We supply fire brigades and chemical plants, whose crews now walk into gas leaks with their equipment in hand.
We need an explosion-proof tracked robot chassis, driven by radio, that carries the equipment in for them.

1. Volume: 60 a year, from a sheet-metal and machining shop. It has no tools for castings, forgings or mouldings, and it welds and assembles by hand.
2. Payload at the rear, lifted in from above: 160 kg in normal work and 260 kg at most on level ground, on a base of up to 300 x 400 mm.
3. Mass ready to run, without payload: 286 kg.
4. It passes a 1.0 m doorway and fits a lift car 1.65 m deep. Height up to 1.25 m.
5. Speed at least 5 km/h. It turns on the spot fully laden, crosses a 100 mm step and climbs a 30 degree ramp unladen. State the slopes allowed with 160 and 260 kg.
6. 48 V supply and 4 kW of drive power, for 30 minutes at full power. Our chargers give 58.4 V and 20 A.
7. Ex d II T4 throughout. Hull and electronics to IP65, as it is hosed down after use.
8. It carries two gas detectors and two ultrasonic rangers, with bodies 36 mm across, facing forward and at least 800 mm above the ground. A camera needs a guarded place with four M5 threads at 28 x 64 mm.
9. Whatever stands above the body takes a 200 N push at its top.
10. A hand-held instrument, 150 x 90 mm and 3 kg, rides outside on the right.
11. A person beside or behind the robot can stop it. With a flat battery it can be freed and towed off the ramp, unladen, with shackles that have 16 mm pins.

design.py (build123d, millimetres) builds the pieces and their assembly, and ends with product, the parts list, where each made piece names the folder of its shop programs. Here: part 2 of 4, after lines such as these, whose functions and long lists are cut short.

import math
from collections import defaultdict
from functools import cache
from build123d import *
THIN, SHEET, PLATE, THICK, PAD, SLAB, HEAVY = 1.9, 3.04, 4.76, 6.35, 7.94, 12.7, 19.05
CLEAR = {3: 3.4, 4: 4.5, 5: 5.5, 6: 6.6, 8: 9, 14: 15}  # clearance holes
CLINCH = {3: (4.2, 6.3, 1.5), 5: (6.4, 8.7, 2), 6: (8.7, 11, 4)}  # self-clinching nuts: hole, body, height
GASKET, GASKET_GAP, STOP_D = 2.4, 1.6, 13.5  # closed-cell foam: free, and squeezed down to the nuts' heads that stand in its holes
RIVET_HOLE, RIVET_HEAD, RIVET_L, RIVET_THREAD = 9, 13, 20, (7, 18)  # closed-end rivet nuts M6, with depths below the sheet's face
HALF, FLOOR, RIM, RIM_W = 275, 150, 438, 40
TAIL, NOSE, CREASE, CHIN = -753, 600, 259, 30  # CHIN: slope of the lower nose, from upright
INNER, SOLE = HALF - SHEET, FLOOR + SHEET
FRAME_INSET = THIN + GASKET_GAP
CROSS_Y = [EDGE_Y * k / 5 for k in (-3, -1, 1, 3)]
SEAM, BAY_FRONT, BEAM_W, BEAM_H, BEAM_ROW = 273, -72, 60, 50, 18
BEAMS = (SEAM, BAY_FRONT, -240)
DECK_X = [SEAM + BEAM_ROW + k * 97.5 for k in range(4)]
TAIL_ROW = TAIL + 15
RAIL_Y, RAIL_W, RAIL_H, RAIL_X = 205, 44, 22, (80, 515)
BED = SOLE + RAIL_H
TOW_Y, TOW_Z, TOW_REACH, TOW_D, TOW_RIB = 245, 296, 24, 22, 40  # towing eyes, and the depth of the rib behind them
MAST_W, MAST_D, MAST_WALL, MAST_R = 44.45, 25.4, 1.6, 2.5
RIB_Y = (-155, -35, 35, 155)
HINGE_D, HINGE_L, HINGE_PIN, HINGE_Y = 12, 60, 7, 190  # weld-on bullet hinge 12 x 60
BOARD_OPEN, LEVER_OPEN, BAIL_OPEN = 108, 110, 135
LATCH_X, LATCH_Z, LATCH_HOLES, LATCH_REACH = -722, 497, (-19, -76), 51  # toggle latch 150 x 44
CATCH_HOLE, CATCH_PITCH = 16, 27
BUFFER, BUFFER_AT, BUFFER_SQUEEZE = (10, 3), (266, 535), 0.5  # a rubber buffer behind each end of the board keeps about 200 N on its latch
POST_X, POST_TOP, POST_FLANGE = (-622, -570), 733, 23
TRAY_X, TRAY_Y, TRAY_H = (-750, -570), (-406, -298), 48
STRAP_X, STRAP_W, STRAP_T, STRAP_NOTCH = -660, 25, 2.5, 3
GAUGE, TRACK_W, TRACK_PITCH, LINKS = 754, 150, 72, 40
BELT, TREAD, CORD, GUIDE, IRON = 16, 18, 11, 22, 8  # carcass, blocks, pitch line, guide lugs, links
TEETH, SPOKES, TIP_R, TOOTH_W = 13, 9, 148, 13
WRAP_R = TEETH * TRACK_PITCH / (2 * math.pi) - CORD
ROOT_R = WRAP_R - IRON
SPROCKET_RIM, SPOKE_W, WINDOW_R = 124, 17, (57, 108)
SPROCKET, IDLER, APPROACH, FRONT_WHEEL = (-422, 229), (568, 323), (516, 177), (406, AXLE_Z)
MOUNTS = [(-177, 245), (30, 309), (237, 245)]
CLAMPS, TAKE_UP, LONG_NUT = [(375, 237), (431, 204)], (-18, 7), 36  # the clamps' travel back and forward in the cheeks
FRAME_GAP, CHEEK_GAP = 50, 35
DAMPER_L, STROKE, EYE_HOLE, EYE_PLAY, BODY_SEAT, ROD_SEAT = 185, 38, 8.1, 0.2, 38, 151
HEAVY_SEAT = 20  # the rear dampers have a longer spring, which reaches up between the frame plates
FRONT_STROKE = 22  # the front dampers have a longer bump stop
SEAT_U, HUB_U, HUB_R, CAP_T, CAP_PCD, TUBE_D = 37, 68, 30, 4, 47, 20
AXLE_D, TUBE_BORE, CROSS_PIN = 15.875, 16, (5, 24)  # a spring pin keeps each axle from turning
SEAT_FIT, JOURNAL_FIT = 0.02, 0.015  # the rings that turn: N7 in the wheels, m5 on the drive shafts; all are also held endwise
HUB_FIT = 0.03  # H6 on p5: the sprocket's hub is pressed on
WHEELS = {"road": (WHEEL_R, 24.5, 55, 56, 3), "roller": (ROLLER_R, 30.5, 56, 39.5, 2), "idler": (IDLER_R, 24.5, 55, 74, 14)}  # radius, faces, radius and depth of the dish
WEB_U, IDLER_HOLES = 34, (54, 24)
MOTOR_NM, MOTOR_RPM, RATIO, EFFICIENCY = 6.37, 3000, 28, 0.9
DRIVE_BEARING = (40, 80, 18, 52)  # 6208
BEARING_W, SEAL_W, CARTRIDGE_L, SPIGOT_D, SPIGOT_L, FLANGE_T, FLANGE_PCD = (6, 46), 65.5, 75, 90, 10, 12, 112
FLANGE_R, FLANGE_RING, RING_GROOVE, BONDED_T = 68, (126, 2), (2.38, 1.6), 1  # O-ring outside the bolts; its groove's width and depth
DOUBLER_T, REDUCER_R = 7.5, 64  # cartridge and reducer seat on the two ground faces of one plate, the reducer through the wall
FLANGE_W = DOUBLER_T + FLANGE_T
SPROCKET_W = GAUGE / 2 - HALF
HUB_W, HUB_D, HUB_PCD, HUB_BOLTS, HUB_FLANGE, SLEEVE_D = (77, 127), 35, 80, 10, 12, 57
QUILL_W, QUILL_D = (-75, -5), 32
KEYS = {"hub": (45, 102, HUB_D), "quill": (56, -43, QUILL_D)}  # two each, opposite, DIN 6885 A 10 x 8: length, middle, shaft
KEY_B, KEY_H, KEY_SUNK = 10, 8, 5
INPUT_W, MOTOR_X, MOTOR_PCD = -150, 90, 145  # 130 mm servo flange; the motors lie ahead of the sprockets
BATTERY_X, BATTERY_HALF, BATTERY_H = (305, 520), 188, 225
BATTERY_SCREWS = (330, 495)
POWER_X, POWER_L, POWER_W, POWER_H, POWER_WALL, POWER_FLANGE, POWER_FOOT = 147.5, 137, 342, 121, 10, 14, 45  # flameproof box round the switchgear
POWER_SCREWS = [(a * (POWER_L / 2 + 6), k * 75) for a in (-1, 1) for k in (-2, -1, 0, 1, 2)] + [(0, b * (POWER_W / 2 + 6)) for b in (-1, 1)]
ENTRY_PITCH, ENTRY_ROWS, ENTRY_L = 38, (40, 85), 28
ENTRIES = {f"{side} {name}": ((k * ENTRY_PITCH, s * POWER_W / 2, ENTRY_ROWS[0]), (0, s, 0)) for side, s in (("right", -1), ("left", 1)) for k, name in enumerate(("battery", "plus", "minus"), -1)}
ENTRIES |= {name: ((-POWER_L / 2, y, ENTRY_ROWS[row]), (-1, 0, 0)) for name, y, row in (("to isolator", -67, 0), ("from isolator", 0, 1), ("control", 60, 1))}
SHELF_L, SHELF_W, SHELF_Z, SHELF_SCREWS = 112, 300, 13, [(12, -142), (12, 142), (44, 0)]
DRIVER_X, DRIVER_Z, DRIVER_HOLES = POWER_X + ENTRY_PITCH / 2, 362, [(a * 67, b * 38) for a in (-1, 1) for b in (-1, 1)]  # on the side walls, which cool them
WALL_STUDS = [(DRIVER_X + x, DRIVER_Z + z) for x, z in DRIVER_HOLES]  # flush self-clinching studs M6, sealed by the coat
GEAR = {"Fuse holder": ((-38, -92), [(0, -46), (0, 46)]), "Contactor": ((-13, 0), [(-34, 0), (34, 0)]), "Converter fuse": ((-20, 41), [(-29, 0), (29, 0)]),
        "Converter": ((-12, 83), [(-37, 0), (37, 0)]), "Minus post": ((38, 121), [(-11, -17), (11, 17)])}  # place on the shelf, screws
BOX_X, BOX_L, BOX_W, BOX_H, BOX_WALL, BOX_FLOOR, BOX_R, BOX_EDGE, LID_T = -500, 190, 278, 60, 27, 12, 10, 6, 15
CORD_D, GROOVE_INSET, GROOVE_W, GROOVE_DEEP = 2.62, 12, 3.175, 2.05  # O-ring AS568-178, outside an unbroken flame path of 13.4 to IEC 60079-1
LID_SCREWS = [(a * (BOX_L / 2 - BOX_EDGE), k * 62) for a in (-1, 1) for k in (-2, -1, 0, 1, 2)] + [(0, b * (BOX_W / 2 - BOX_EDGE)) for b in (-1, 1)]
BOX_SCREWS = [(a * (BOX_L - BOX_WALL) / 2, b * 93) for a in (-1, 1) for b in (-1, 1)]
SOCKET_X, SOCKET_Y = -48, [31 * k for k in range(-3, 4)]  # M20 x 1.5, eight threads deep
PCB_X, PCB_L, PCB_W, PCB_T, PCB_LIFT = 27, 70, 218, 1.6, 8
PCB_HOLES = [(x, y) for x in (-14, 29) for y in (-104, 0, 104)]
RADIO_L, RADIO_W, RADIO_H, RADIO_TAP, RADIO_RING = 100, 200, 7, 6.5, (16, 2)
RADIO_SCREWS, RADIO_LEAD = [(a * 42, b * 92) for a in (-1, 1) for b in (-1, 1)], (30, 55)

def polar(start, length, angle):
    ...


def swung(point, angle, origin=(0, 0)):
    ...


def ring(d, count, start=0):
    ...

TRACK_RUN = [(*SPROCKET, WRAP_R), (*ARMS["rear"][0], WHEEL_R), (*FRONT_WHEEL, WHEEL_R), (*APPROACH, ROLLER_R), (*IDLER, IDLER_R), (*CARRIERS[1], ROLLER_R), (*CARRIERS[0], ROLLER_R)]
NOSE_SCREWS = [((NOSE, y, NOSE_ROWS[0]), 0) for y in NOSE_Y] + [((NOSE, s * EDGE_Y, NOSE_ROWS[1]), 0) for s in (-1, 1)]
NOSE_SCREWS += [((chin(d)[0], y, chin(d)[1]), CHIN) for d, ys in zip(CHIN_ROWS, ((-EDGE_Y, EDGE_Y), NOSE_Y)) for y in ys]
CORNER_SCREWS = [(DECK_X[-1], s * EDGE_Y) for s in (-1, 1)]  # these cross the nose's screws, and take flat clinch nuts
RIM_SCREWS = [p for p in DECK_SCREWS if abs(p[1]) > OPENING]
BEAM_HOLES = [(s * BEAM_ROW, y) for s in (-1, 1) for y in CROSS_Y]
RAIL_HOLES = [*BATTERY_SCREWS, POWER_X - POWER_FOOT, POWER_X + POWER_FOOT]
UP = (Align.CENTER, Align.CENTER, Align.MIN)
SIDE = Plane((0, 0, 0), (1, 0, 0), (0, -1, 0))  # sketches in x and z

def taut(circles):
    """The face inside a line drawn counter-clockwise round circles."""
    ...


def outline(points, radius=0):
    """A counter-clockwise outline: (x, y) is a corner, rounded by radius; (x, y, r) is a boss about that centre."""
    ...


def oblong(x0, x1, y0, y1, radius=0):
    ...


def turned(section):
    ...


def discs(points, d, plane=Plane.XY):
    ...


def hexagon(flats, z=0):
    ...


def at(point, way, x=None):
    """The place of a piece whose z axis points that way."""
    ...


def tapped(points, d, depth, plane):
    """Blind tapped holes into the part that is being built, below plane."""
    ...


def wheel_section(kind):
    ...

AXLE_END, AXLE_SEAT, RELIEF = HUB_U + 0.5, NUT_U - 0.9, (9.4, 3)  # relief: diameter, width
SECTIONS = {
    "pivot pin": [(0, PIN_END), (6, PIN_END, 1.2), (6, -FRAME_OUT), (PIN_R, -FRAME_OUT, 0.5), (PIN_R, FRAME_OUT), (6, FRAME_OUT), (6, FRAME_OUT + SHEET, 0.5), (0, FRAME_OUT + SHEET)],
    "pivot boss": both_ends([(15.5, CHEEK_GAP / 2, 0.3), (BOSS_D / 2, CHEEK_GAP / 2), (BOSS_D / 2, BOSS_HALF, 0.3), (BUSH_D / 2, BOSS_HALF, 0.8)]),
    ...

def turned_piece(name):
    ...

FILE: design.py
def make_frame_spacer():
    return turned_piece("frame spacer")


def make_clamp_spacer():
    return turned_piece("clamp spacer")


def make_bolt_collar():
    return turned_piece("bolt collar")


def band(r0, r1, z0, z1):
    return turned([(r0, z0), (r1, z0), (r1, z1), (r0, z1)])


def make_axle():
    with BuildPart() as axle:
        revolve(turned(SECTIONS["axle"]), Axis.Z)
        revolve([band(RELIEF[0] / 2, 7, s * AXLE_SEAT, s * (AXLE_SEAT + RELIEF[1])) for s in (-1, 1)], Axis.Z, mode=Mode.SUBTRACT)
        extrude(discs([(0, 0)], CROSS_PIN[0] + 0.5, SIDE), AXLE_D, both=True, mode=Mode.SUBTRACT)
    return axle.part


CAP_TAP = 10


def wheel(kind):
    _, _, outside, dish, deep = WHEELS[kind]
    with BuildPart() as body:
        revolve(turned(wheel_section(kind)), Axis.Z)
        revolve(band(HUB_R + 1, dish, outside - deep, outside), Axis.Z, mode=Mode.SUBTRACT)
        add(tapped(ring(CAP_PCD, 6), 4, CAP_TAP, Plane.XY.offset(HUB_U)), mode=Mode.SUBTRACT)
        if kind == "idler":
            extrude(discs(ring(2 * IDLER_HOLES[0], 6, 45), IDLER_HOLES[1]), outside, mode=Mode.SUBTRACT)
    return body.part


def make_road_wheel():
    return wheel("road")


def make_roller():
    return wheel("roller")


def make_idler():
    return wheel("idler")


def make_hub_cap():
    with BuildPart() as cap:
        revolve(turned(SECTIONS["hub cap"]), Axis.Z)
        extrude(discs(ring(CAP_PCD, 6), CLEAR[4], Plane.XY.offset(HUB_U)), CAP_T, mode=Mode.SUBTRACT)
    return cap.part


# ---------------------------------------------------------------- drive

HUB_FACE = SPROCKET_W + HEAVY / 2
SHAFT_END, SHAFT_TAP, CLIP = HUB_W[1] - 0.5, 24, (83.5, 2.65)  # groove for DIN 472 80 x 2.5
JOURNAL_R, BORE_R, BEARING_B = (DRIVE_BEARING[0] + JOURNAL_FIT) / 2, DRIVE_BEARING[1] / 2, DRIVE_BEARING[2]
HUB_SEAT_R = (HUB_D + HUB_FIT) / 2
SECTIONS |= {
    "drive shaft": [(0, QUILL_W[0]), (QUILL_D / 2 - 0.01, QUILL_W[0], 1), (QUILL_D / 2 - 0.01, QUILL_W[1]), (JOURNAL_R, QUILL_W[1], 1), (JOURNAL_R, BEARING_W[0] + BEARING_B), (24, BEARING_W[0] + BEARING_B, 0.5),
                    (24, BEARING_W[1], 0.5), (JOURNAL_R, BEARING_W[1]), (JOURNAL_R, HUB_W[0], 1), (HUB_SEAT_R, HUB_W[0]), (HUB_SEAT_R, SHAFT_END, 1), (0, SHAFT_END)],
    "cartridge": [(BORE_R, -SPIGOT_L, 1), (SPIGOT_D / 2 - 0.025, -SPIGOT_L, 1), (SPIGOT_D / 2 - 0.025, DOUBLER_T), (FLANGE_R, DOUBLER_T, 0.5), (FLANGE_R, FLANGE_W, 1), (48, FLANGE_W), (48, CARTRIDGE_L, 3), (25, CARTRIDGE_L), (25, SEAL_W + 7), (31, SEAL_W + 7),
                  (31, BEARING_W[1] + BEARING_B, 0.5), (BORE_R, BEARING_W[1] + BEARING_B)],
    "bearing spacer": [(36.5, BEARING_W[0] + BEARING_B), (BORE_R - 0.1, BEARING_W[0] + BEARING_B, 0.5), (BORE_R - 0.1, BEARING_W[1], 0.5), (36.5, BEARING_W[1])],
    "sprocket hub": [(HUB_D / 2, HUB_W[0], 0.5), (SLEEVE_D / 2 - 0.025, HUB_W[0], 1), (SLEEVE_D / 2 - 0.025, HUB_FACE), (52, HUB_FACE, 0.5), (52, HUB_FACE + HUB_FLANGE, 2), (27, HUB_FACE + HUB_FLANGE), (27, HUB_W[1], 0.5), (HUB_D / 2, HUB_W[1], 0.5)],
}


def key_outline(length, width=KEY_B):
    return outline([(0, (width - length) / 2, width / 2), (0, (length - width) / 2, width / 2)])


def key_seat(middle, d, turn):
    return Rot(0, 0, turn) * Location(Plane.YZ.offset(d / 2 - KEY_SUNK)) * Pos(0, middle)


def make_drive_shaft():
    with BuildPart() as shaft:
        revolve(turned(SECTIONS["drive shaft"]), Axis.Z)
        for length, middle, d in KEYS.values():
            extrude([key_seat(middle, d, turn) * key_outline(length) for turn in (0, 180)], KEY_H, mode=Mode.SUBTRACT)
        add(tapped([(0, 0)], 12, SHAFT_TAP, Plane.XY.offset(SHAFT_END)), mode=Mode.SUBTRACT)
    return shaft.part


def ring_groove(size, face=0):
    middle = sum(size) / 2
    return band(middle - RING_GROOVE[0] / 2, middle + RING_GROOVE[0] / 2, face, face + RING_GROOVE[1])


def make_cartridge():
    with BuildPart() as body:
        revolve(turned(SECTIONS["cartridge"]), Axis.Z)
        revolve(ring_groove(FLANGE_RING, DOUBLER_T), Axis.Z, mode=Mode.SUBTRACT)
        revolve(band(BORE_R - 1, CLIP[0] / 2, BEARING_W[0] - CLIP[1], BEARING_W[0]), Axis.Z, mode=Mode.SUBTRACT)
        extrude(discs(ring(FLANGE_PCD, 6), CLEAR[8]), FLANGE_W, mode=Mode.SUBTRACT)
    return body.part


def make_bearing_spacer():
    return turned_piece("bearing spacer")


KEYWAY = 3.3


def make_sprocket_hub():
    with BuildPart() as hub:
        revolve(turned(SECTIONS["sprocket hub"]), Axis.Z)
        extrude(oblong(-HUB_D / 2 - KEYWAY, HUB_D / 2 + KEYWAY, -KEY_B / 2, KEY_B / 2), HUB_W[1], mode=Mode.SUBTRACT)
        extrude(discs(ring(HUB_PCD, HUB_BOLTS, 18), CLEAR[8], Plane.XY.offset(HUB_FACE)), HUB_FLANGE, mode=Mode.SUBTRACT)
    return hub.part


def make_end_washer():
    with BuildPart() as washer:
        Cylinder(25, PLATE, align=UP)
        Hole(13 / 2)
    return washer.part


def sprocket_outline():
    tooth = outline([(ROOT_R - 12, -21), (TIP_R, -5), (TIP_R, 5), (ROOT_R - 12, 21)], 3)
    half = 180 / SPOKES
    apex, far = SPOKE_W / 2 / math.sin(math.radians(half)), WINDOW_R[1] + 20
    with BuildSketch() as window:
        add(outline([(apex, 0), polar((apex, 0), far, -half), polar((apex, 0), far, half)]))
        Circle(WINDOW_R[1], mode=Mode.INTERSECT)
        Circle(WINDOW_R[0], mode=Mode.SUBTRACT)
        fillet(window.vertices(), 5)
    with BuildSketch() as wheel_face:
        Circle(ROOT_R)
        with PolarLocations(0, TEETH, 180):
            add(tooth)
        with PolarLocations(0, SPOKES):
            add(window.sketch, mode=Mode.SUBTRACT)
    return wheel_face.sketch


def make_sprocket_blank():
    with BuildPart() as blank:
        extrude(sprocket_outline(), HEAVY / 2, both=True)
        Hole(SLEEVE_D / 2)
    return blank.part


def make_sprocket():
    step = (HEAVY - TOOTH_W) / 2
    with BuildPart() as sprocket:
        add(make_sprocket_blank())
        for s in (-1, 1):  # the teeth are thinner than the rim
            revolve(turned([(SPROCKET_RIM - step, s * HEAVY / 2), (SPROCKET_RIM, s * TOOTH_W / 2), (TIP_R + 1, s * TOOTH_W / 2), (TIP_R + 1, s * HEAVY / 2)]), Axis.Z, mode=Mode.SUBTRACT)
        extrude(discs(ring(HUB_PCD, HUB_BOLTS, 18), 8), HEAVY, both=True, mode=Mode.SUBTRACT)
    return sprocket.part


# ---------------------------------------------------------------- carriers of the electrics

GEAR_SCREWS = [(x + a, y + b) for (x, y), holes in GEAR.values() for a, b in holes]


def make_switch_shelf():
    with BuildPart() as plate:
        extrude(oblong(-SHELF_L / 2, SHELF_L / 2, -SHELF_W / 2, SHELF_W / 2, 6), PLATE)
        extrude(discs(SHELF_SCREWS, CLEAR[6]) + discs(GEAR_SCREWS, 4), PLATE, mode=Mode.SUBTRACT)
    return plate.part


BOX_TAP, PCB_TAP = 10, 4


def box_outline(inset=0):
    """The box's outside, or a line inside it that runs parallel to its pocket."""
    return oblong(inset - BOX_L / 2, BOX_L / 2 - inset, inset - BOX_W / 2, BOX_W / 2 - inset, BOX_R + BOX_WALL - inset if inset else BOX_EDGE)


def make_control_box():
    with BuildPart() as box:
        extrude(box_outline(), BOX_H)
        extrude(Plane.XY.offset(BOX_FLOOR) * box_outline(BOX_WALL), BOX_H, mode=Mode.SUBTRACT)
        with BuildSketch(Plane.XY.offset(BOX_H)):  # O-ring groove
            add(box_outline(GROOVE_INSET - GROOVE_W / 2))
            add(box_outline(GROOVE_INSET + GROOVE_W / 2), mode=Mode.SUBTRACT)
        extrude(amount=-GROOVE_DEEP, mode=Mode.SUBTRACT)
        extrude(discs([(SOCKET_X, y) for y in SOCKET_Y], 20), BOX_FLOOR, mode=Mode.SUBTRACT)
        add(tapped(LID_SCREWS, 5, BOX_TAP + 2, Plane.XY.offset(BOX_H)), mode=Mode.SUBTRACT)
        add(tapped(BOX_SCREWS, 5, BOX_TAP + 2, Plane((0, 0, 0), (1, 0, 0), (0, 0, -1))), mode=Mode.SUBTRACT)
        add(tapped([(PCB_X + x, y) for x, y in PCB_HOLES], 3, PCB_TAP + 0.5, Plane.XY.offset(BOX_FLOOR)), mode=Mode.SUBTRACT)
    return box.part


def box_lid(t):
    """The lid, t thick below its top face."""
    top = Plane.XY.offset(LID_T)
    with BuildPart() as lid:
        extrude(top * box_outline(), -t)
        extrude(discs(LID_SCREWS, CLEAR[5], top) + discs([RADIO_LEAD], 10, top), -t, mode=Mode.SUBTRACT)
        add(tapped(RADIO_SCREWS, 4, RADIO_TAP, top), mode=Mode.SUBTRACT)
    return lid.part


def make_box_lid():
    return box_lid(LID_T)


def make_box_gasket():
    with BuildPart() as gasket:
        extrude(box_outline(), GASKET)
        extrude([box_outline(BOX_WALL), *discs(BOX_SCREWS, STOP_D)], GASKET, mode=Mode.SUBTRACT)
    return gasket.part


def make_controller_board():
    with BuildPart() as board:
        extrude(oblong(-PCB_L / 2, PCB_L / 2, -PCB_W / 2, PCB_W / 2), PCB_T)
        extrude(discs(PCB_HOLES, 3.2), PCB_T, mode=Mode.SUBTRACT)
    return board.part


# ---------------------------------------------------------------- bought: fasteners and bearings

CAP_HEADS = {3: (5.5, 2.5), 4: (7, 3), 5: (8.5, 4), 6: (10, 5), 8: (13, 6), 14: (21, 12)}  # ISO 4762: head, key
BUTTON_HEADS = {3: (5.7, 1.65, 2), 4: (7.6, 2.2, 2.5), 5: (9.5, 2.75, 3), 6: (10.5, 3.3, 4), 8: (14, 4.4, 5)}  # ISO 7380: head, height, key
NUTS = {8: (13, 6.8, 4, 12.2, 9.2), 12: (18, 10.8, 6, 16.9, 14.4)}  # flats, height, thin nut, collar, height over the collar


def shank(d, length):
    return [(0, -length), (d / 2, -length, min(0.6, 0.12 * d)), (d / 2, 0)]


@cache
def make_cap_screw(d, length):
    head, key = CAP_HEADS[d]
    with BuildPart() as screw:
        revolve(turned([*shank(d, length), (head / 2, 0), (head / 2, d, d / 10), (0, d)]), Axis.Z)
        extrude(hexagon(key, d), -0.55 * d, mode=Mode.SUBTRACT)
    return screw.part


@cache
def make_button_screw(d, length):
    head, high, key = BUTTON_HEADS[d]
    with BuildPart() as screw:
        revolve(turned([*shank(d, length), (head / 2, 0), (head / 2, 0.15 * high), (0.42 * head, 0.55 * high), (0.62 * key, high), (0, high)]), Axis.Z)
        extrude(hexagon(key, high), -0.6 * high, mode=Mode.SUBTRACT)
    return screw.part


@cache
def make_hex_bolt(length):
    with BuildPart() as bolt:
        revolve(turned([*shank(12, length), (0, 0)]), Axis.Z)
        extrude(hexagon(NUTS[12][0]), 7.5)
    return bolt.part


@cache
def make_lock_nut(d):
    flats, high, _, collar, top = NUTS[d]
    with BuildPart() as nut:
        extrude(hexagon(flats), high)
        Cylinder(collar / 2, top, align=UP)
        Hole(d / 2)
    return nut.part


@cache
def make_thin_nut(d):
    with BuildPart() as nut:
        extrude(hexagon(NUTS[d][0]), NUTS[d][2])
        Hole(d / 2)
    return nut.part


def make_long_nut():
    with BuildPart() as nut:
        extrude(hexagon(19), LONG_NUT)
        Hole(6)
    return nut.part


def make_clinch_nut(d):
    hole, body, high = CLINCH[d]
    with BuildPart() as nut:
        revolve(turned([(d / 2, -0.9), (hole / 2, -0.9), (hole / 2, 0), (body / 2, 0), (body / 2, high), (d / 2, high)]), Axis.Z)
    return nut.part


def make_rivet_nut():  # drawn without the collar that setting folds behind the sheet
    start, end = RIVET_THREAD
    with BuildPart() as nut:
        revolve(turned([(0, -RIVET_L), (RIVET_HOLE / 2, -RIVET_L, 0.5), (RIVET_HOLE / 2, 0), (RIVET_HEAD / 2, 0), (RIVET_HEAD / 2, GASKET_GAP), (3.3, GASKET_GAP), (3.3, -start), (3, -start), (3, -end - 1), (0, -end - 1)]), Axis.Z)
    return nut.part


def make_wall_stud():
    with BuildPart() as stud:
        revolve(turned([(0, 0), (3, 0), (3, 16, 0.6), (0, 16)]), Axis.Z)
    return stud.part


def make_flange_nut():
    with BuildPart() as nut:
        revolve(turned([(0, 0), (7.1, 0), (7.1, 1.1), (5, 2), (0, 2)]), Axis.Z)
        extrude(hexagon(10), 6)
        Hole(3)
    return nut.part


def make_spring_pin():
    d, length = CROSS_PIN
    with BuildPart() as pin:
        revolve(turned([(d / 2 - 1, -length), (d / 2, -length, 0.5), (d / 2, 0, 0.5), (d / 2 - 1, 0)]), Axis.Z)
        extrude(oblong(-0.3, 0.3, -d, 0), -length, mode=Mode.SUBTRACT)
    return pin.part


def make_buffer():
    d, high = BUFFER
    with BuildPart() as buffer:
        revolve(turned([(0, -high), (d / 2, -high, 0.8), (d / 2, 0), (0, 0)]), Axis.Z)
    return buffer.part


def make_o_ring(bore, cord):
    with BuildPart() as seal:
        Torus((bore + cord) / 2, cord / 2)
    return seal.part


@cache
def make_sleeve(bore, outside, length):
    with BuildPart() as sleeve:
        revolve(band(bore / 2, outside / 2, 0, length), Axis.Z)
    return sleeve.part


def make_inner_ring(bearing):
    return make_sleeve(bearing[0], bearing[3], bearing[2])


def make_outer_ring(bearing):
    _, outside, wide, inner = bearing
    r, land = inner / 2 + 0.05, (outside * 0.8 + inner * 0.2) / 2
    with BuildPart() as outer:  # with its balls and seals
        revolve(turned([(r, 0.3), (land, 0.3), (land, 0), (outside / 2, 0), (outside / 2, wide), (land, wide), (land, wide - 0.3), (r, wide - 0.3)]), Axis.Z)
    return outer.part


def make_bush(bore, outside, length, flange):
    wall = (outside - bore) / 2
    with BuildPart() as bush:
        revolve(turned([(bore / 2, wall - length), (outside / 2, wall - length), (outside / 2, 0), (flange / 2, 0), (flange / 2, wall), (bore / 2, wall)]), Axis.Z)
    return bush.part


def make_shaft_seal():
    with BuildPart() as seal:
        revolve(turned([(20, 7), (31, 7), (31, 0), (28, 0), (28, 5), (22.2, 5), (22.2, 0.4), (21.4, 0.4), (20, 2), (21.4, 5), (20, 6.4)]), Axis.Z)
    return seal.part


def make_circlip():
    with BuildPart() as clip:
        with BuildSketch():
            Circle(CLIP[0] / 2)
            with Locations((0, -1.4)):
                Circle(CLIP[0] / 2 - 5.6, mode=Mode.SUBTRACT)
            Rectangle(10, CLIP[0], align=(Align.CENTER, Align.MAX), mode=Mode.SUBTRACT)
        extrude(amount=2.5)
    return clip.part


def make_key(length):
    with BuildPart() as key:
        extrude(key_outline(length), KEY_H)
    return key.part


def make_gland(d, flats, high, bore, thread):
    with BuildPart() as gland:
        revolve(turned([(0, -thread), (d / 2, -thread), (d / 2, 0), (0.42 * flats, 0), (0.42 * flats, high, 1.5), (0, high)]), Axis.Z)
        extrude(hexagon(flats), 0.24 * high)
        extrude(hexagon(flats, 0.4 * high), 0.4 * high)
        Hole(bore / 2)
    return gland.part


def make_gland_nut():
    with BuildPart() as nut:
        extrude(hexagon(24), 3.5)
        Hole(10)
    return nut.part


NOSE_D, NOSE_L, PLUG_GRIP, PLUG_L, SOCKET_THREAD, DECK_NOSE = 18, 20, 10, 30, 14, 22  # keyed plugs with a screwed ring


def socket(back):
    with BuildPart() as body:
        revolve(turned([*back, (10, 0), (NOSE_D / 2, 0), (NOSE_D / 2, NOSE_L, 0.6), (0, NOSE_L)]), Axis.Z)
        extrude(hexagon(24), 6)
    return body.part


def make_box_socket():
    return socket([(0, -SOCKET_THREAD), (10, -SOCKET_THREAD, 0.6)])


def make_deck_socket():
    return socket([(0, -DECK_NOSE), (NOSE_D / 2, -DECK_NOSE, 0.6), (NOSE_D / 2, -10), (10, -10)])


def make_plug():
    with BuildPart() as plug:
        revolve(turned([(0, 0), (NOSE_D / 2, 0), (NOSE_D / 2, -PLUG_GRIP), (11, -PLUG_GRIP, 0.5), (11, 6, 1), (9, 6), (9, PLUG_L - 8), (6, PLUG_L), (0, PLUG_L)]), Axis.Z)
    return plug.part


def make_lid_seal():
    with BuildPart() as seal:
        path = Pos(0, 0, CORD_D / 2) * box_outline(GROOVE_INSET).outer_wire()
        with BuildSketch(Plane(path @ 0, z_dir=path % 0)):
            Circle(CORD_D / 2)
        sweep(path=path)
    return seal.part


def make_breather():
    with BuildPart() as plug:
        revolve(turned([(2.5, -10), (6, -10), (6, 0), (8, 0), (8, 9, 1.5), (0, 9), (0, 5), (2.5, 5)]), Axis.Z)
        extrude(hexagon(17), 4)
        extrude(discs([(0, 0)], 5), 4, mode=Mode.SUBTRACT)
    return plug.part


def make_pcb_spacer():
    with BuildPart() as spacer:
        extrude(hexagon(5.5), PCB_LIFT)
        revolve(turned([*shank(3, PCB_TAP), (0, 0)]), Axis.Z)
        extrude(discs([(0, 0)], 3, Plane.XY.offset(PCB_LIFT)), -6, mode=Mode.SUBTRACT)
    return spacer.part


# ---------------------------------------------------------------- bought: track and dampers

def track_stations():
    """Four places for each link along the inside of the track, from the hole behind the sprocket on: x runs along it, y points outward."""
    line = taut([(x, z, r + CORD) for x, z, r in TRACK_RUN]).outer_wire()
    start = line.param_at_point((SPROCKET[0] - WRAP_R - CORD, SPROCKET[1], 0))
    places = []
    for k in range(4 * LINKS):
        u = (start + k / (4 * LINKS)) % 1
        places.append(Location(line @ u, (0, 0, math.degrees(math.atan2((line % u).Y, (line % u).X)) + 180)) * Pos(0, -CORD))
    return places


def frustum(y0, low, y1, high):
    """A lug between two rectangles (half length, z from, z to) at heights y0 and y1."""
    return Solid.make_loft([Wire.make_polygon([(-l, y, a), (l, y, a), (l, y, b), (-l, y, b)]) for y, (l, a, b) in ((y0, low), (y1, high))], ruled=True)


def make_track():
    places, edge = track_stations(), TRACK_W / 2
    with BuildPart() as carcass:
        extrude(taut([(x, z, r + BELT) for x, z, r in TRACK_RUN]), edge, both=True)
        extrude(taut(TRACK_RUN), edge, both=True, mode=Mode.SUBTRACT)
    blocks = [p * frustum(BELT - 7, (29, s * 11, s * (edge - 0.5)), BELT + TREAD, (12, s * 15, s * (edge - 19))) for s, first in ((1, 1), (-1, 3)) for p in places[first::4]]
    guides = [frustum(4, (13, s * 11, s * 22.5), -GUIDE, (6, s * 13, s * 20)) for s in (-1, 1)]
    link = frustum(4, (16.5, -14, 14), -IRON, (13.5, -14, 14)).fuse(*guides)  # forged link, which the teeth bear on, with its two guide lugs
    hole = frustum(-6, (19, -10, 10), BELT + 3, (17, -10, 10))  # the sprocket's teeth enter here
    return carcass.part.fuse(*blocks, *[p * link for p in places[2::4]]).cut(*[p * hole for p in places[::4]])


def damper_eye(z, width):
    with BuildPart() as eye:
        with Locations(Location((0, 0, z), (90, 0, 0))):
            Cylinder(11.5, 22)
            Cylinder(7.5, width)
    return eye.part


BARREL_END = ROD_SEAT - 7 - STROKE


def make_damper_body(seat):
    with BuildPart() as body:
        revolve(turned([(0, 6), (9, 6), (9, 16), (14, 20), (14, BARREL_END, 1), (5.05, BARREL_END), (5.05, BARREL_END - 8), (11, BARREL_END - 8), (11, 40), (0, 40)]), Axis.Z)
        revolve(turned([(0, seat - 8), (22.5, seat - 8, 1), (22.5, seat), (0, seat)]), Axis.Z)
        add(damper_eye(0, FRAME_GAP - EYE_PLAY))
        extrude(discs([(0, 0)], EYE_HOLE, SIDE), FRAME_GAP, both=True, mode=Mode.SUBTRACT)
    return body.part


def make_damper_rod(stroke):
    seat, bump = ROD_SEAT, BARREL_END + stroke
    with BuildPart() as rod:  # piston, rod, bump stop and spring seat
        revolve(turned([(0, BARREL_END - 18), (10.95, BARREL_END - 18), (10.95, BARREL_END - 8), (5, BARREL_END - 8), (5, bump), (13, bump), (13, seat), (22.5, seat), (22.5, seat + 6), (15, seat + 14), (9, seat + 16), (9, DAMPER_L - 6), (0, DAMPER_L - 6)]), Axis.Z)
        add(damper_eye(DAMPER_L, CHEEK_GAP - EYE_PLAY))
        extrude(discs([(0, DAMPER_L)], EYE_HOLE, SIDE), CHEEK_GAP, both=True, mode=Mode.SUBTRACT)
    return rod.part


COILS = {"Damper": 7, "Heavy damper": 8, "Front damper": 7}  # working coils of chrome-silicon wire, peened and preset
COIL_SPRINGS = {"Damper": (7, 45, 122, 64), "Heavy damper": (8.5, 47, 138, 113), "Front damper": (9, 47, 121, 169)}  # wire, outside, free length, N/mm
BODY_SEATS = {"Damper": BODY_SEAT, "Heavy damper": HEAVY_SEAT, "Front damper": BODY_SEAT}
STROKES = {"Damper": STROKE, "Heavy damper": STROKE, "Front damper": FRONT_STROKE}
DAMPERS = {"rear": "Heavy damper", "middle": "Damper", "front": "Front damper"}  # the rear ones carry the bay's load; the front ones work on half their wheel's lever


def make_coil_spring(name):
    wire, outside = COIL_SPRINGS[name][:2]
    length = ROD_SEAT - BODY_SEATS[name] - wire
    with BuildPart() as spring:
        path = Edge.make_helix(length / (COILS[name] + 1), length, (outside - wire) / 2, (0, 0, wire / 2))
        with BuildSketch(Plane(path @ 0, z_dir=path % 0)):
            Circle(wire / 2)
        sweep(path=path, is_frenet=True)
    return spring.part


# ---------------------------------------------------------------- bought: drive units

INPUT = Plane((0, 0, INPUT_W), (0, 1, 0), (1, 0, 0))  # the reducer's input side, z toward the motor

def make_reducer_case():
    with BuildPart() as case:
        revolve(turned([(0, -90), (60, -90), (60, -16), (REDUCER_R, -16, 1), (REDUCER_R, 0, 1), (SPIGOT_D / 2, 0), (SPIGOT_D / 2, -SPIGOT_L - 1), (0, -SPIGOT_L - 1)]), Axis.Z)
        extrude(Plane.XY.offset(INPUT_W) * oblong(-60, 60, -60, 60, 14), 60, both=True)
        extrude(discs([(0, 0)], 112, INPUT), MOTOR_X - 16)
        extrude(INPUT.offset(MOTOR_X) * oblong(-65, 65, -65, 65, 12), -16)
        revolve(turned([(0, 0), (25.1, 0), (25.1, -24), (50.1, -24), (50.1, -85), (20.1, -85), (20.1, INPUT_W - 25), (0, INPUT_W - 25)]), Axis.Z, mode=Mode.SUBTRACT)
        extrude(discs([(0, 0)], 44.2, INPUT), MOTOR_X, mode=Mode.SUBTRACT)
        extrude(discs([(0, 0)], 56.2, INPUT.offset(MOTOR_X - 40.1)), 12.2, mode=Mode.SUBTRACT)
        extrude(discs([(0, 0)], 110, INPUT.offset(MOTOR_X)), -6, mode=Mode.SUBTRACT)
        extrude(discs(ring(MOTOR_PCD, 4, 45), 8, INPUT.offset(MOTOR_X)) + discs(ring(FLANGE_PCD, 6), 8, Plane.XY), -16, mode=Mode.SUBTRACT)
    return case.part


def make_reducer_output():
    with BuildPart() as carrier:  # planet carrier with its hollow shaft
        revolve(turned([(QUILL_D / 2, -15), (25, -15), (25, -24.1), (50, -24.1), (50, -84.9), (20, -84.9), (20, INPUT_W - 24), (0, INPUT_W - 24), (0, QUILL_W[0] - 2), (QUILL_D / 2, QUILL_W[0] - 2)]), Axis.Z)
        extrude(oblong(-QUILL_D / 2 - KEYWAY, QUILL_D / 2 + KEYWAY, -KEY_B / 2, KEY_B / 2), QUILL_W[0], mode=Mode.SUBTRACT)
    return carrier.part


def make_reducer_input():
    with BuildPart() as quill:  # bevel pinion's shaft, about the motor's axis
        revolve(turned([(11, 7), (22, 7), (22, 28), (28, 28), (28, 40), (22, 40), (22, 60), (12, MOTOR_X - 21), (0, MOTOR_X - 21), (0, 57), (11, 57)]), Axis.Z)
        extrude(oblong(0, 13.8, -3, 3), 57, mode=Mode.SUBTRACT)
    return quill.part


MOTOR_L, BRAKE_L, ENCODER_L = 150, 48, 24
MOTOR_PORTS, MOTOR_PORT_Y = {"power": (-12, -136, 24), "encoder": (18, -136, 12), "brake": (0, -34, 12)}, 81  # x, end, diameter
LEVER_PIVOT, LEVER_TIP, LEVER_LEAN, LEVER_SWING = (52, -32), 100, 30, 12  # the brake's hand release: y and z of its pivot, radius of its cable, degrees


def make_motor_stator():
    with BuildPart() as stator:
        extrude(oblong(-65, 65, -65, 65, 12), -12)
        extrude(outline([swung(p, a) for a in range(0, 360, 90) for p in ((65, -24), (65, 24))], 8), -MOTOR_L)
        extrude(discs([(0, 0)], 109.95), 5)
        extrude(Plane.XY.offset(-50) * oblong(-32, 32, 60, 98, 4), -70)  # flameproof terminal box
        for x, z, d in MOTOR_PORTS.values():  # glands
            extrude(discs([(x, MOTOR_PORT_Y)], d, Plane.XY.offset(z)), -85 - z)
        revolve(turned([(0, 6), (11.1, 6), (11.1, -19), (36, -19), (36, -136), (7.1, -136), (7.1, -MOTOR_L), (0, -MOTOR_L)]), Axis.Z, mode=Mode.SUBTRACT)
        extrude(discs(ring(MOTOR_PCD, 4, 45), CLEAR[8]), -12, mode=Mode.SUBTRACT)
    return stator.part


def make_motor_rotor():
    with BuildPart() as rotor:
        revolve(turned([(0, 55), (10.99, 55, 1), (10.99, -19.1), (35.5, -19.1), (35.5, -135.9), (7, -135.9), (7, -MOTOR_L - BRAKE_L - 15), (0, -MOTOR_L - BRAKE_L - 15)]), Axis.Z)
        extrude(Plane.YZ.offset(7.5) * Pos(0, 31) * key_outline(40, 6), 6, dir=(1, 0, 0))
    return rotor.part


def make_motor_brake():
    y, z = LEVER_PIVOT
    with BuildPart() as brake:
        revolve(turned([(7.1, 0), (59, 0), (59, -BRAKE_L, 4), (7.1, -BRAKE_L)]), Axis.Z)
        extrude(oblong(-7, 7, 50, LEVER_TIP + 7, 3), -5)  # abutment of the release cable
        extrude(discs([(0, LEVER_TIP)], 5.2), -5, mode=Mode.SUBTRACT)
        extrude(Plane.YZ * oblong(y - 8, 60, z - 7, z + 7), 3.1, both=True, mode=Mode.SUBTRACT)
        extrude(discs([LEVER_PIVOT], 4, Plane.YZ), 4, both=True)
    return brake.part


def make_brake_lever():
    with BuildPart() as lever:
        extrude(Plane.YZ * outline([(*LEVER_PIVOT, 4), (LEVER_TIP, LEVER_PIVOT[1], 4)]), 3, both=True)
        extrude(discs([LEVER_PIVOT], 4.1, Plane.YZ), 3, both=True, mode=Mode.SUBTRACT)
    return lever.part


def make_motor_encoder():
    with BuildPart() as encoder:
        revolve(turned([(7.1, 0), (35, 0), (35, -ENCODER_L, 3), (0, -ENCODER_L), (0, -16), (7.1, -16)]), Axis.Z)
    return encoder.part


# ---------------------------------------------------------------- bought: electrics

BATTERY_PORTS = {"power": (380, ENTRY_ROWS[0], 24, (-1, 1)), "data": (380, 165, 12, (-1, 1)), "charge": (440, 97, 20, (1,))}  # glands in its sides: x, height, diameter, sides
PORT_Y = BATTERY_HALF + 25
DRIVER_L, DRIVER_W, DRIVER_H, DRIVER_PORT_Z = 116, 100, 50, 28
DRIVER_PORTS = {"motor": (0, 28, 24), "encoder": (22, 12, 18), "can": (-22, 12, 18)}  # glands in both ends: y, diameter, length; the spare ones are plugged
STUD_R = 8  # an M8 stud with its lug and nut
STUDS = {"Fuse holder": (27, {"in": (0, -25), "out": (0, 25)}), "Contactor": (72, {"in": (-13, 0), "out": (13, 0), "coil": (0, 18)}), "Converter fuse": (30, {"in": (-14, 0), "out": (14, 0)}),
         "Converter": (32, {"plus": (20, -18), "minus": (20, 18), "out": (-20, 0)}), "Minus post": (27, {"post": (0, 0)})}  # height, places


def make_battery():
    x0, x1 = BATTERY_X
    with BuildPart() as case:
        extrude(oblong(x0, x1, -BATTERY_HALF, BATTERY_HALF, 10), BATTERY_H)
        extrude(oblong(x0, x1, -RAIL_Y - 16, RAIL_Y + 16, 6), 4)
        for x, z, d, sides in BATTERY_PORTS.values():
            for s in sides:
                extrude(discs([(x, z)], d, SIDE), PORT_Y, dir=(0, s, 0))
        for s in (-1, 1):  # lifting handles
            handle = SIDE.offset(s * 120) * Pos((x0 + x1) / 2, BATTERY_H)
            extrude(handle * (oblong(-60, 60, -10, 32, 8) - oblong(-54, 54, -10, 26, 3)), 6, both=True)
        extrude(discs([(x, s * RAIL_Y) for x in BATTERY_SCREWS for s in (-1, 1)], CLEAR[6]), 4, mode=Mode.SUBTRACT)
    return case.part


def make_driver():
    with BuildPart() as case:
        extrude(oblong(-75, 75, -DRIVER_W / 2, DRIVER_W / 2, 4), 5)
        extrude(oblong(-DRIVER_L / 2, DRIVER_L / 2, -DRIVER_W / 2, DRIVER_W / 2, 6), DRIVER_H)
        extrude(discs([(s * ENTRY_PITCH / 2, DRIVER_PORT_Z) for s in (-1, 1)], 24, SIDE), DRIVER_W / 2 + ENTRY_L)  # glands of the supply
        for y, d, length in DRIVER_PORTS.values():
            extrude(discs([(y, DRIVER_PORT_Z)], d, Plane.YZ), DRIVER_L / 2 + length, both=True)
        extrude(discs(DRIVER_HOLES, 8), 5, mode=Mode.SUBTRACT)
    return case.part


def power_outline(inset=0):
    return oblong(inset - POWER_L / 2, POWER_L / 2 - inset, inset - POWER_W / 2, POWER_W / 2 - inset, POWER_WALL + 4 - inset)


def make_power_box():
    with BuildPart() as box:
        extrude(oblong(-POWER_FOOT - 12, POWER_FOOT + 12, -RAIL_Y - 10, RAIL_Y + 10, 6), POWER_WALL)
        extrude(oblong(12 - POWER_FOOT, POWER_FOOT - 12, -RAIL_Y - 20, RAIL_Y + 20), POWER_WALL, mode=Mode.SUBTRACT)
        extrude(power_outline(), POWER_H)
        extrude(Plane.XY.offset(POWER_H) * power_outline(-POWER_FLANGE), -POWER_FLANGE)
        extrude(Plane.XY.offset(POWER_WALL) * power_outline(POWER_WALL), POWER_H, mode=Mode.SUBTRACT)
        extrude(discs(SHELF_SCREWS, 16), SHELF_Z)
        extrude(discs(SHELF_SCREWS, 6, Plane.XY.offset(SHELF_Z)), -9, mode=Mode.SUBTRACT)
        extrude(discs(POWER_SCREWS, 6, Plane.XY.offset(POWER_H)), -POWER_FLANGE, mode=Mode.SUBTRACT)
        extrude([at(*entry) * Face(Wire.make_circle(10)) for entry in ENTRIES.values()], -POWER_WALL, mode=Mode.SUBTRACT)
        extrude(discs([(a * POWER_FOOT, b * RAIL_Y) for a in (-1, 1) for b in (-1, 1)], CLEAR[6]), POWER_WALL, mode=Mode.SUBTRACT)
    return box.part


def make_power_lid():
    with BuildPart() as lid:
        extrude(power_outline(-POWER_FLANGE), POWER_FLANGE)
        extrude(discs(POWER_SCREWS, CLEAR[6]), POWER_FLANGE, mode=Mode.SUBTRACT)
    return lid.part


def make_contactor():
    with BuildPart() as case:
        extrude(outline([(-34, 0, 7), (0, 0, 27), (34, 0, 7), (0, 0, 27)]), 4)
        Cylinder(27, 58, align=UP)
        extrude(discs(STUDS["Contactor"][1].values(), 2 * STUD_R), STUDS["Contactor"][0])
        extrude(discs(GEAR["Contactor"][1], CLEAR[4]), 4, mode=Mode.SUBTRACT)
    return case.part


def make_fuse_holder():
    with BuildPart() as case:
        extrude(oblong(-15, 15, -52, 52, 4), 4)
        extrude(oblong(-15, 15, -39, 39, 4), 15)
        extrude(discs(STUDS["Fuse holder"][1].values(), 2 * STUD_R), STUDS["Fuse holder"][0])
        extrude(discs(GEAR["Fuse holder"][1], CLEAR[4]), 4, mode=Mode.SUBTRACT)
    return case.part


def make_converter_fuse():
    with BuildPart() as case:
        extrude(oblong(-34, 34, -10, 10, 4), 4)
        extrude(oblong(-23, 23, -10, 10, 3), 22)
        extrude(discs(STUDS["Converter fuse"][1].values(), 10), STUDS["Converter fuse"][0])
        extrude(discs(GEAR["Converter fuse"][1], CLEAR[4]), 4, mode=Mode.SUBTRACT)
    return case.part


def make_converter():
    with BuildPart() as case:
        extrude(oblong(-42, 42, -10, 10, 3), 4)
        extrude(oblong(-32, 32, -28, 28, 3), 24)
        extrude([Plane.XY.offset(19) * oblong(x - 2, x + 2, -28, 28) for x in (-8, 0, 8)], 5, mode=Mode.SUBTRACT)
        extrude(discs(STUDS["Converter"][1].values(), 10), STUDS["Converter"][0])
        extrude(discs(GEAR["Converter"][1], CLEAR[4]), 4, mode=Mode.SUBTRACT)
    return case.part


def make_minus_post():
    ends = GEAR["Minus post"][1]
    with BuildPart() as post:
        extrude(outline([(*ends[0], 5.5), (0, 0, 13), (*ends[1], 5.5), (0, 0, 13)]), 4)
        Cylinder(12, 15, align=UP)
        Cylinder(STUD_R, STUDS["Minus post"][0], align=UP)
        extrude(discs(ends, CLEAR[4]), 4, mode=Mode.SUBTRACT)
    return post.part


def make_radio():
    with BuildPart() as case:
        extrude(oblong(-RADIO_L / 2, RADIO_L / 2, -RADIO_W / 2, RADIO_W / 2, 8), RADIO_H)
        extrude(discs([RADIO_LEAD], 9.9), -LID_T)  # potted bushing, a flame path through the lid
        add(Pos(*RADIO_LEAD) * Solid.revolve(ring_groove(RADIO_RING), 360, Axis.Z), mode=Mode.SUBTRACT)
        extrude(discs([(-20, 85)], 7), 36)  # stub aerial
        extrude(discs(RADIO_SCREWS, CLEAR[4]), RADIO_H, mode=Mode.SUBTRACT)
    return case.part


RADIO_POSTS = [(0, -70), (0, -20), (0, 30)]


def make_radio_socket():
    with BuildPart() as socket:
        extrude(hexagon(15), 5)
        revolve(turned([(0, 0), (6, 0), (6, 14), (3.5, 16), (3.5, 21), (0, 21)]), Axis.Z)
    return socket.part


def sensor(face):
    deep = MAST_D - MAST_WALL
    with BuildPart() as body:
        revolve(turned([(0, -deep + 9), (2.5, -deep + 9), (2.5, -deep), (11, -deep), (11, -6), (18, -6), (18, 0), (19.5, 0), *face]), Axis.Z)
    return body.part


def make_gas_detector():
    return sensor([(19.5, 5, 1), (16, 5), (16, 4), (0, 4)])


def make_ranger():
    return sensor([(19.5, 1), (17.5, 1), (10, -4.5), (0, -4.5)])


STOP_DEEP, ISOLATOR_DEEP, ISOLATOR_STUD, SOCKET_DEEP, RELEASE_DEEP = 42, 90, 18, 60, 50  # depths behind the panel's outer face; ISOLATOR_STUD: its studs' distance from its axis
RELEASE_ROD, RELEASE_PULL = 30, 10


def make_panel_nut(d):
    with BuildPart() as nut:
        extrude(hexagon({22: 27, 30: 36}[d]), 5)
        Hole(d / 2)
    return nut.part


def make_stop_body():
    with BuildPart() as body:
        revolve(turned([(0, -STOP_DEEP), (9.5, -STOP_DEEP), (9.5, -13), (11, -13), (11, 0), (14.75, 0), (14.75, 11, 1), (9.15, 11), (9.15, 5), (0, 5)]), Axis.Z)
    return body.part


def make_isolator_body():
    with BuildPart() as body:
        revolve(turned([(0, -SHEET), (15, -SHEET), (15, 11, 1), (7.1, 11), (7.1, 0), (0, 0)]), Axis.Z)
        extrude(Plane.XY.offset(-SHEET) * oblong(-42, 42, -35, 35, 8), SHEET + ENTRY_L - ISOLATOR_DEEP)
        extrude(discs([(-ISOLATOR_STUD, 0), (ISOLATOR_STUD, 0)], 24, Plane.XY.offset(-ISOLATOR_DEEP)), ENTRY_L)  # glands
    return body.part


def make_release_body():
    with BuildPart() as body:
        revolve(turned([(5.1, -RELEASE_DEEP), (9.5, -RELEASE_DEEP), (9.5, -13), (11, -13), (11, 0), (14.75, 0), (14.75, 6, 1), (6.05, 6), (6.05, -RELEASE_ROD), (5.1, -RELEASE_ROD)]), Axis.Z)
    return body.part


def make_release_knob():
    with BuildPart() as knob:
        revolve(turned([(0, -RELEASE_ROD), (6, -RELEASE_ROD), (6, 28), (0, 28)]), Axis.Z)
        extrude(Plane.XY.offset(28) * oblong(-35, 35, -7, 7, 6), 13)
    return knob.part


def make_stop_head():
    with BuildPart() as head:
        revolve(turned([(0, 10), (9, 10), (9, 20), (20, 20, 1.5), (20, 39, 8), (0, 39)]), Axis.Z)
    return head.part


def make_isolator_knob():
    with BuildPart() as knob:
        revolve(turned([(0, 0), (7, 0), (7, 12), (17, 12), (17, 18), (0, 18)]), Axis.Z)
        extrude(Plane.XY.offset(18) * oblong(-5, 5, -24, 24, 3), 16)
    return knob.part


def make_charge_socket():
    with BuildPart() as socket:
        revolve(turned([(0, -SOCKET_DEEP), (13, -SOCKET_DEEP), (13, -13), (15, -13), (15, 0), (23, 0), (23, 6), (20, 6), (20, 40, 2), (0, 40)]), Axis.Z)
    return socket.part


# ---------------------------------------------------------------- bought: tailboard fittings

LATCH_T, LATCH_PIVOT, BAIL_PIVOT, LEVER_HALF, LEVER_R, LEVER_L = 2.5, (0, 15), (-13, 11), 16, 12, 96


def make_hinge_half(pin):
    with BuildPart() as half:
        if pin:
            revolve(turned([(0, -HINGE_L / 2), (HINGE_D / 2, -HINGE_L / 2, 3), (HINGE_D / 2, 0), (HINGE_PIN / 2, 0), (HINGE_PIN / 2, 22, 1), (0, 22)]), Axis.Z)
        else:
            revolve(turned([(0, 23), (HINGE_PIN / 2 + 0.1, 23), (HINGE_PIN / 2 + 0.1, 0.1), (HINGE_D / 2, 0.1), (HINGE_D / 2, HINGE_L / 2, 3), (0, HINGE_L / 2)]), Axis.Z)
    return half.part


def make_strap():  # drawn buckled round the empty tray
    y0, y1, t = TRAY_Y[0] + STRAP_NOTCH, TRAY_Y[1] - STRAP_NOTCH, STRAP_T
    side = Plane.YZ.offset(STRAP_X - STRAP_W / 2)
    with BuildPart() as strap:
        extrude(side * oblong(y0 - t, y1 + t, POST_TOP - t, POST_TOP + SHEET + t, t), STRAP_W, dir=(1, 0, 0))
        extrude(side * oblong(y0, y1, POST_TOP, POST_TOP + SHEET), STRAP_W, dir=(1, 0, 0), mode=Mode.SUBTRACT)
    return strap.part


def make_latch_base():
    half, ear = LEVER_HALF - LATCH_T - 0.15, LEVER_R - LATCH_T - 0.3
    with BuildPart() as base:
        extrude(oblong(-86, ear, -half, half, 2), LATCH_T)
        extrude(SIDE * outline([(-ear, 0), (ear, 0), (*LATCH_PIVOT, ear)]), half, both=True)
        extrude(Plane.XY.offset(LATCH_T) * oblong(-20, 20, LATCH_T - half, half - LATCH_T), 40, mode=Mode.SUBTRACT)
        extrude(discs([LATCH_PIVOT], 6, SIDE), LEVER_HALF + 0.7, both=True)
        extrude(discs([(x, 0) for x in LATCH_HOLES], 6.5), LATCH_T, mode=Mode.SUBTRACT)
    return base.part


def make_latch_lever():
    top = LATCH_PIVOT[1] + LEVER_R
    with BuildPart() as lever:
        extrude(SIDE * outline([(*LATCH_PIVOT, LEVER_R), (-LEVER_L, top), (-LEVER_L, top - 2 * LATCH_T)]), LEVER_HALF, both=True)
        extrude(oblong(-LEVER_L, 20, LATCH_T - LEVER_HALF, LEVER_HALF - LATCH_T), top - LATCH_T, mode=Mode.SUBTRACT)
        extrude(oblong(0, 20, LATCH_T - LEVER_HALF, LEVER_HALF - LATCH_T), top, mode=Mode.SUBTRACT)
        extrude(discs([LATCH_PIVOT], 6.1, SIDE) + discs([BAIL_PIVOT], 5.1, SIDE), LEVER_HALF, both=True, mode=Mode.SUBTRACT)
    return lever.part


def make_latch_bail():
    x, z = BAIL_PIVOT
    with BuildPart() as bail:
        extrude(Plane.XY.offset(z) * oblong(x - 3, LATCH_REACH + 3, -22, 22, 3), 3.5, both=True)
        extrude(Plane.XY.offset(z) * oblong(x - 9, LATCH_REACH, -19, 19, 1), 3.5, both=True, mode=Mode.SUBTRACT)
        for s in (-1, 1):
            extrude(discs([BAIL_PIVOT], 5, SIDE.offset(s * 20)), -s * (20 - LEVER_HALF + LATCH_T))
    return bail.part


def make_catch_plate():
    with BuildPart() as plate:
        extrude(oblong(0, 24.5, -22, 22, 3), LATCH_T)
        extrude(SIDE * outline([(4, 0), (4, LATCH_T), (0, LATCH_T), (0, BAIL_PIVOT[1]), (-0.6, 19), (-1.5 * LATCH_T, 19), (-1.5 * LATCH_T, 0)]), 11.5, both=True)
        extrude([outline([(CATCH_HOLE + k * 1.5, s * CATCH_PITCH / 2, 3.25) for k in (-1, 1)]) for s in (-1, 1)], LATCH_T, mode=Mode.SUBTRACT)  # slots, to set the latch's pull
    return plate.part


# ---------------------------------------------------------------- where every copy sits, and how it gets there

PLACES, BODIES = defaultdict(list), defaultdict(list)
JOINS, JOINTS, STOPS, LOOPS, COUPLES, SPRINGS, BENDS, DRIVES, ROAD_WHEELS = ([] for _ in range(9))
ABOVE, BELOW, AHEAD, BEHIND = (0, 0, 1), (0, 0, -1), (1, 0, 0), (-1, 0, 0)
SIDES = {"right": -1, "left": 1}
UPRIGHT = Rot(90, 0, 0)  # stands a plate drawn in x and z
STANCE = Rot(0, 0, -90)


def stood(item):
    """The same with every point and direction in it turned as the robot stands."""
    if isinstance(item, dict):
        return {key: stood(value) for key, value in item.items()}
    if isinstance(item, tuple):
        x, y, z = item
        return [round(v, 4) for v in (y, -x, z)]
    return [stood(part) for part in item] if isinstance(item, list) else item


def put(piece, places, body="hull"):
    places = [places] if isinstance(places, Location) else list(places)
    names = [f"{piece}-{len(PLACES[piece]) + k + 1}" for k in range(len(places))]
    PLACES[piece] += [STANCE * place for place in places]
    BODIES[body] += names
    return names


def step(copies, way=None, travel=None):
    return {"put": copies, "from": way, "travel": travel} if way else {"put": copies}


def group(name, steps, way=None, travel=None, **words):
    return [{"group": name, "steps": steps}, step(["@" + name], way, travel) | words]


def join(copies, others, how):
    JOINS.extend([a, b, how] for a in copies for b in others)


def screws(piece, points, way, body="hull", travel=30):  # screws without a lock nut go in with medium thread lock, which also seals the open threads
    return step(put(piece, [at(p, way) for p in points], body), way, travel)


def level(points, z):
    return [(x, y, z) for x, y in points]


def clinched(sheet, points, way, d=6):
    nuts = screws(f"Clinch nut M{d}", points, way, travel=8)
    join(nuts["put"], sheet, "press")
    return nuts


def riveted(sheet, points, way):  # set after coating, with sealant under the head
    nuts = screws("Rivet nut", points, way, travel=RIVET_L + 5)
    join(nuts["put"], sheet, "crimp")
    return nuts


def on_nose(depth):
    """For each face of the nose: the places of its screws at that depth, and the way out."""
    for slope in (0, CHIN):
        x, z = polar((0, 0), 1, -slope)
        yield [(p[0] - depth * x, p[1], p[2] - depth * z) for p, a in NOSE_SCREWS if a == slope], (x, 0, z)


def hinge(name, on, moves, point, axis=(0, 1, 0), **words):
    JOINTS.append({"name": name, "type": "hinge", "on": on, "moves": moves, "at": point, "axis": axis} | words)


def slide(name, on, moves, point, axis, travel, **words):
    JOINTS.append({"name": name, "type": "slide", "on": on, "moves": moves, "at": point, "axis": axis, "range": list(travel)} | words)


def motor_place(s):
    return at((SPROCKET[0] + MOTOR_X, s * (HALF + INPUT_W), SPROCKET[1]), BEHIND, (0, -1, 0))


def brake_place(s):
    return motor_place(s) * Pos(0, 0, -MOTOR_L) * Rot(0, 0, -s * LEVER_LEAN)


def driver_place(s):
    return at((DRIVER_X, s * INNER, DRIVER_Z), (0, -s, 0), (s, 0, 0))


def point_of(place, *point):
    return tuple((place * Pos(*point)).position)


def weld_hull():
    tub = put("Tub", Pos())
    steps = [step(tub), clinched(tub, level(CORNER_SCREWS, RIM - SHEET), BELOW)]

    def weld(piece, places, way, travel, onto=tub):
        copies = put(piece, places)
        join(copies, onto, "weld")  # MAG fillets, unbroken on every outside seam
        steps.append(step(copies, way, travel))
        return copies

    def slid_in(piece, place):
        """From the nearer side of the drivers' studs."""
        x = place.position.X
        return weld(piece, place, AHEAD, NOSE + BEAM_W - x) if x > DRIVER_X else weld(piece, place, BEHIND, x - TAIL + BEAM_W)

    for s in (-1, 1):
        studs = put("Wall stud", [at((x, s * HALF, z), (0, -s, 0)) for x, z in WALL_STUDS])
        join(studs, tub, "press")
        steps.append(step(studs, (0, s, 0), 20))
    for s in (-1, 1):
        rail = put("Floor rail", Pos(0, s * RAIL_Y, BED))
        join(rail, tub, "weld")
        steps += group(rail[0].lower(), [step(rail), clinched(rail, [(x, s * RAIL_Y, BED - SHEET) for x in RAIL_HOLES], BELOW)], ABOVE, 300)
        weld("Drive doubler", Pos(SPROCKET[0], s * (HALF + DOUBLER_T / 2), SPROCKET[1]) * UPRIGHT, (0, s, 0), 20)
    for x, z in MOUNTS[1:]:
        slid_in("Cross tube", Pos(x, 0, z) * UPRIGHT)
    yoke = slid_in("Yoke", Location(Plane.YZ.offset(MOUNTS[0][0])))
    for s in (-1, 1):
        stubs = weld("Hull stub", [at((x, s * HALF, z), (0, s, 0)) for x, z in MOUNTS], (0, s, 0), 40)
        join(stubs[:1], yoke, "weld")
    beams = [slid_in("Deck beam", Pos(x, 0, RIM)) for x in BEAMS]
    rib = weld("Tow rib", Pos(TAIL + SHEET, 0, TOW_Z), BEHIND, 60)
    tail, frame = weld("Tail plate", Pos(), BEHIND, 160), weld("Nose frame", Pos(), AHEAD, 80)
    join(rib, tail, "weld")
    weld("Tow eye", [Pos(TAIL, s * TOW_Y, TOW_Z) * UPRIGHT for s in (-1, 1)], BEHIND, 20, tail)

    board = put("Tailboard", Pos(), "tailboard")
    ribs = put("Tailboard rib", [Pos(0, y, 0) * UPRIGHT for y in RIB_Y], "tailboard") + put("Tailboard end", [Pos(0, s * (HALF - SLAB / 2), 0) * UPRIGHT for s in (-1, 1)], "tailboard")
    join(ribs, board, "weld")
    x, z = TAIL - HINGE_D / 2, RIM - HINGE_D / 2
    places = [at((x, s * HINGE_Y, z), (0, s, 0)) for s in (-1, 1)]  # the pins point apart, so the board can't slide off
    pins, barrels = put("Hinge pin half", places), put("Hinge barrel half", places, "tailboard")
    join(pins, tail, "weld")
    join(barrels, board, "weld")
    steps += [step([p, b], BEHIND, 20) for p, b in zip(pins, barrels)]
    steps += group("tailboard", [step(board), step(ribs, AHEAD, 60)], ABOVE, 130)
    released = {f"{side} {part}": turn for side in SIDES for part, turn in (("bail", BAIL_OPEN), ("latch", LEVER_OPEN))}
    hinge("tailboard", "hull", "tailboard", (x, 0, z), (0, -1, 0), range=[0, BOARD_OPEN], after=released, holds_by="hand")
    STOPS.append({"joint": "tailboard", "at": BOARD_OPEN, "between": board + tail})

    rows = [(tub, RIM_SCREWS), (tail, [(TAIL_ROW, y) for y in CROSS_Y]), (frame, [(DECK_X[-1], y) for y in CROSS_Y])]
    rows += [(beam, [(x + a, y) for a, y in BEAM_HOLES]) for beam, x in zip(beams, BEAMS)]
    return steps + [riveted(sheet, level(points, RIM), ABOVE) for sheet, points in rows] + [riveted(frame, *face) for face in on_nose(FRAME_INSET)]


def fit_drive(side, s):
    out, drive, rotor, lever = (0, s, 0), f"{side} sprocket", f"{side} rotor", f"{side} brake lever"
    wall = at((SPROCKET[0], s * HALF, SPROCKET[1]), out)
    shaft, cartridge = put("Drive shaft", wall, drive), put("Cartridge", wall)
    seal = put("Shaft seal", wall * Pos(0, 0, SEAL_W))
    inner = put("Drive bearing inner ring", [wall * Pos(0, 0, w) for w in BEARING_W], drive)
    outer = put("Drive bearing outer ring", [wall * Pos(0, 0, w) for w in BEARING_W])
    keys = {way: [put(f"{k.capitalize()} key", wall * key_seat(middle, d, turn), drive)[0] for k, (_, middle, d) in KEYS.items()] for way, turn in ((AHEAD, 0), (BEHIND, 180))}
    join(inner + keys[AHEAD] + keys[BEHIND], shaft, "press")  # the keys are only a light push fit in N9 keyways
    join(seal, cartridge, "press")  # its case is 0.2 over the bore as sold, and drawn at the bore's size
    clip = put("Circlip", wall * Pos(0, 0, BEARING_W[0] - 2.5))
    join(clip, cartridge, "snap")
    steps = group(f"{side} cartridge", [
        step(cartridge), step(seal, (0, -s, 0), 100),
        *group(f"{side} shaft", [step(shaft), step([inner[0], outer[0]], (0, -s, 0), 110), step(put("Bearing spacer", wall), out, 110), step([inner[1], outer[1]], out, 90)], (0, -s, 0), 150),
        step(clip, (0, -s, 0), 90), *[step(pair, way, 80) for way, pair in keys.items()],
        step(put("Flange seal", wall * Pos(0, 0, DOUBLER_T + RING_GROOVE[1] - FLANGE_RING[1] / 2)), (0, -s, 0), 90)], out, 90)

    flange, brake = motor_place(s), brake_place(s)
    case, output, pinion = put("Reducer case", wall), put("Reducer output", wall, drive), put("Reducer input", flange, rotor)
    stator, spindle, release = put("Motor stator", flange), put("Motor rotor", flange, rotor), put("Brake lever", brake, lever)
    tail = put("Motor brake", brake) + put("Motor encoder", flange * Pos(0, 0, -MOTOR_L - BRAKE_L))
    steps += group(f"{side} gear motor", [
        step(case + output + pinion), step(stator + spindle + tail + release, AHEAD, 70),
        screws("Motor screw", [point_of(flange, *p, -12) for p in ring(MOTOR_PCD, 4, 45)], AHEAD)], path=[(0, -s * 75, 0), (-100, 0, 0), (0, 0, 45), (-70, 0, 0), (0, 0, 300)])
    for piece, w in (("Bonded seal", FLANGE_W), ("Cartridge screw", FLANGE_W + BONDED_T)):
        steps.append(screws(piece, [point_of(wall, *p, w) for p in ring(FLANGE_PCD, 6)], out, travel=45))

    sprocket, hub = put("Sprocket", wall * Pos(0, 0, SPROCKET_W), drive), put("Sprocket hub", wall, drive)
    join(hub, shaft, "press")  # drawn on by a stud in the shaft's end
    hub_steps = [step(sprocket), step(hub, out, 40), screws("Sprocket screw", [point_of(wall, *p, HUB_FACE + HUB_FLANGE) for p in ring(HUB_PCD, HUB_BOLTS, 18)], out, drive, 35)]
    steps += group(f"{side} sprocket", hub_steps, out, 60)
    steps += [step(put("End washer", wall * Pos(0, 0, HUB_W[1]), drive), out, 10), screws("End bolt", [point_of(wall, 0, 0, HUB_W[1] + PLATE)], out, drive)]

    hinge(f"{side} drive", "hull", drive, tuple(wall.position))
    hinge(f"{side} motor", "hull", rotor, tuple(flange.position), AHEAD)
    hinge(lever, "hull", lever, point_of(brake, 0, *LEVER_PIVOT), tuple(brake.x_axis.direction), range=[0, LEVER_SWING])
    COUPLES.append({"follows": f"{side} motor", "drive": f"{side} drive", "ratio": s * RATIO, "between": pinion + output, "unit": True})
    COUPLES.append({"follows": lever, "drive": "brake release", "ratio": LEVER_SWING / RELEASE_PULL, "cable": True})
    rated = round(MOTOR_NM * RATIO * EFFICIENCY)
    DRIVES.append({"joint": f"{side} drive", "by": stator + spindle, "rated": rated, "peak": 2 * rated, "speed": round(MOTOR_RPM * 6 / RATIO), "brake": True})
    return steps
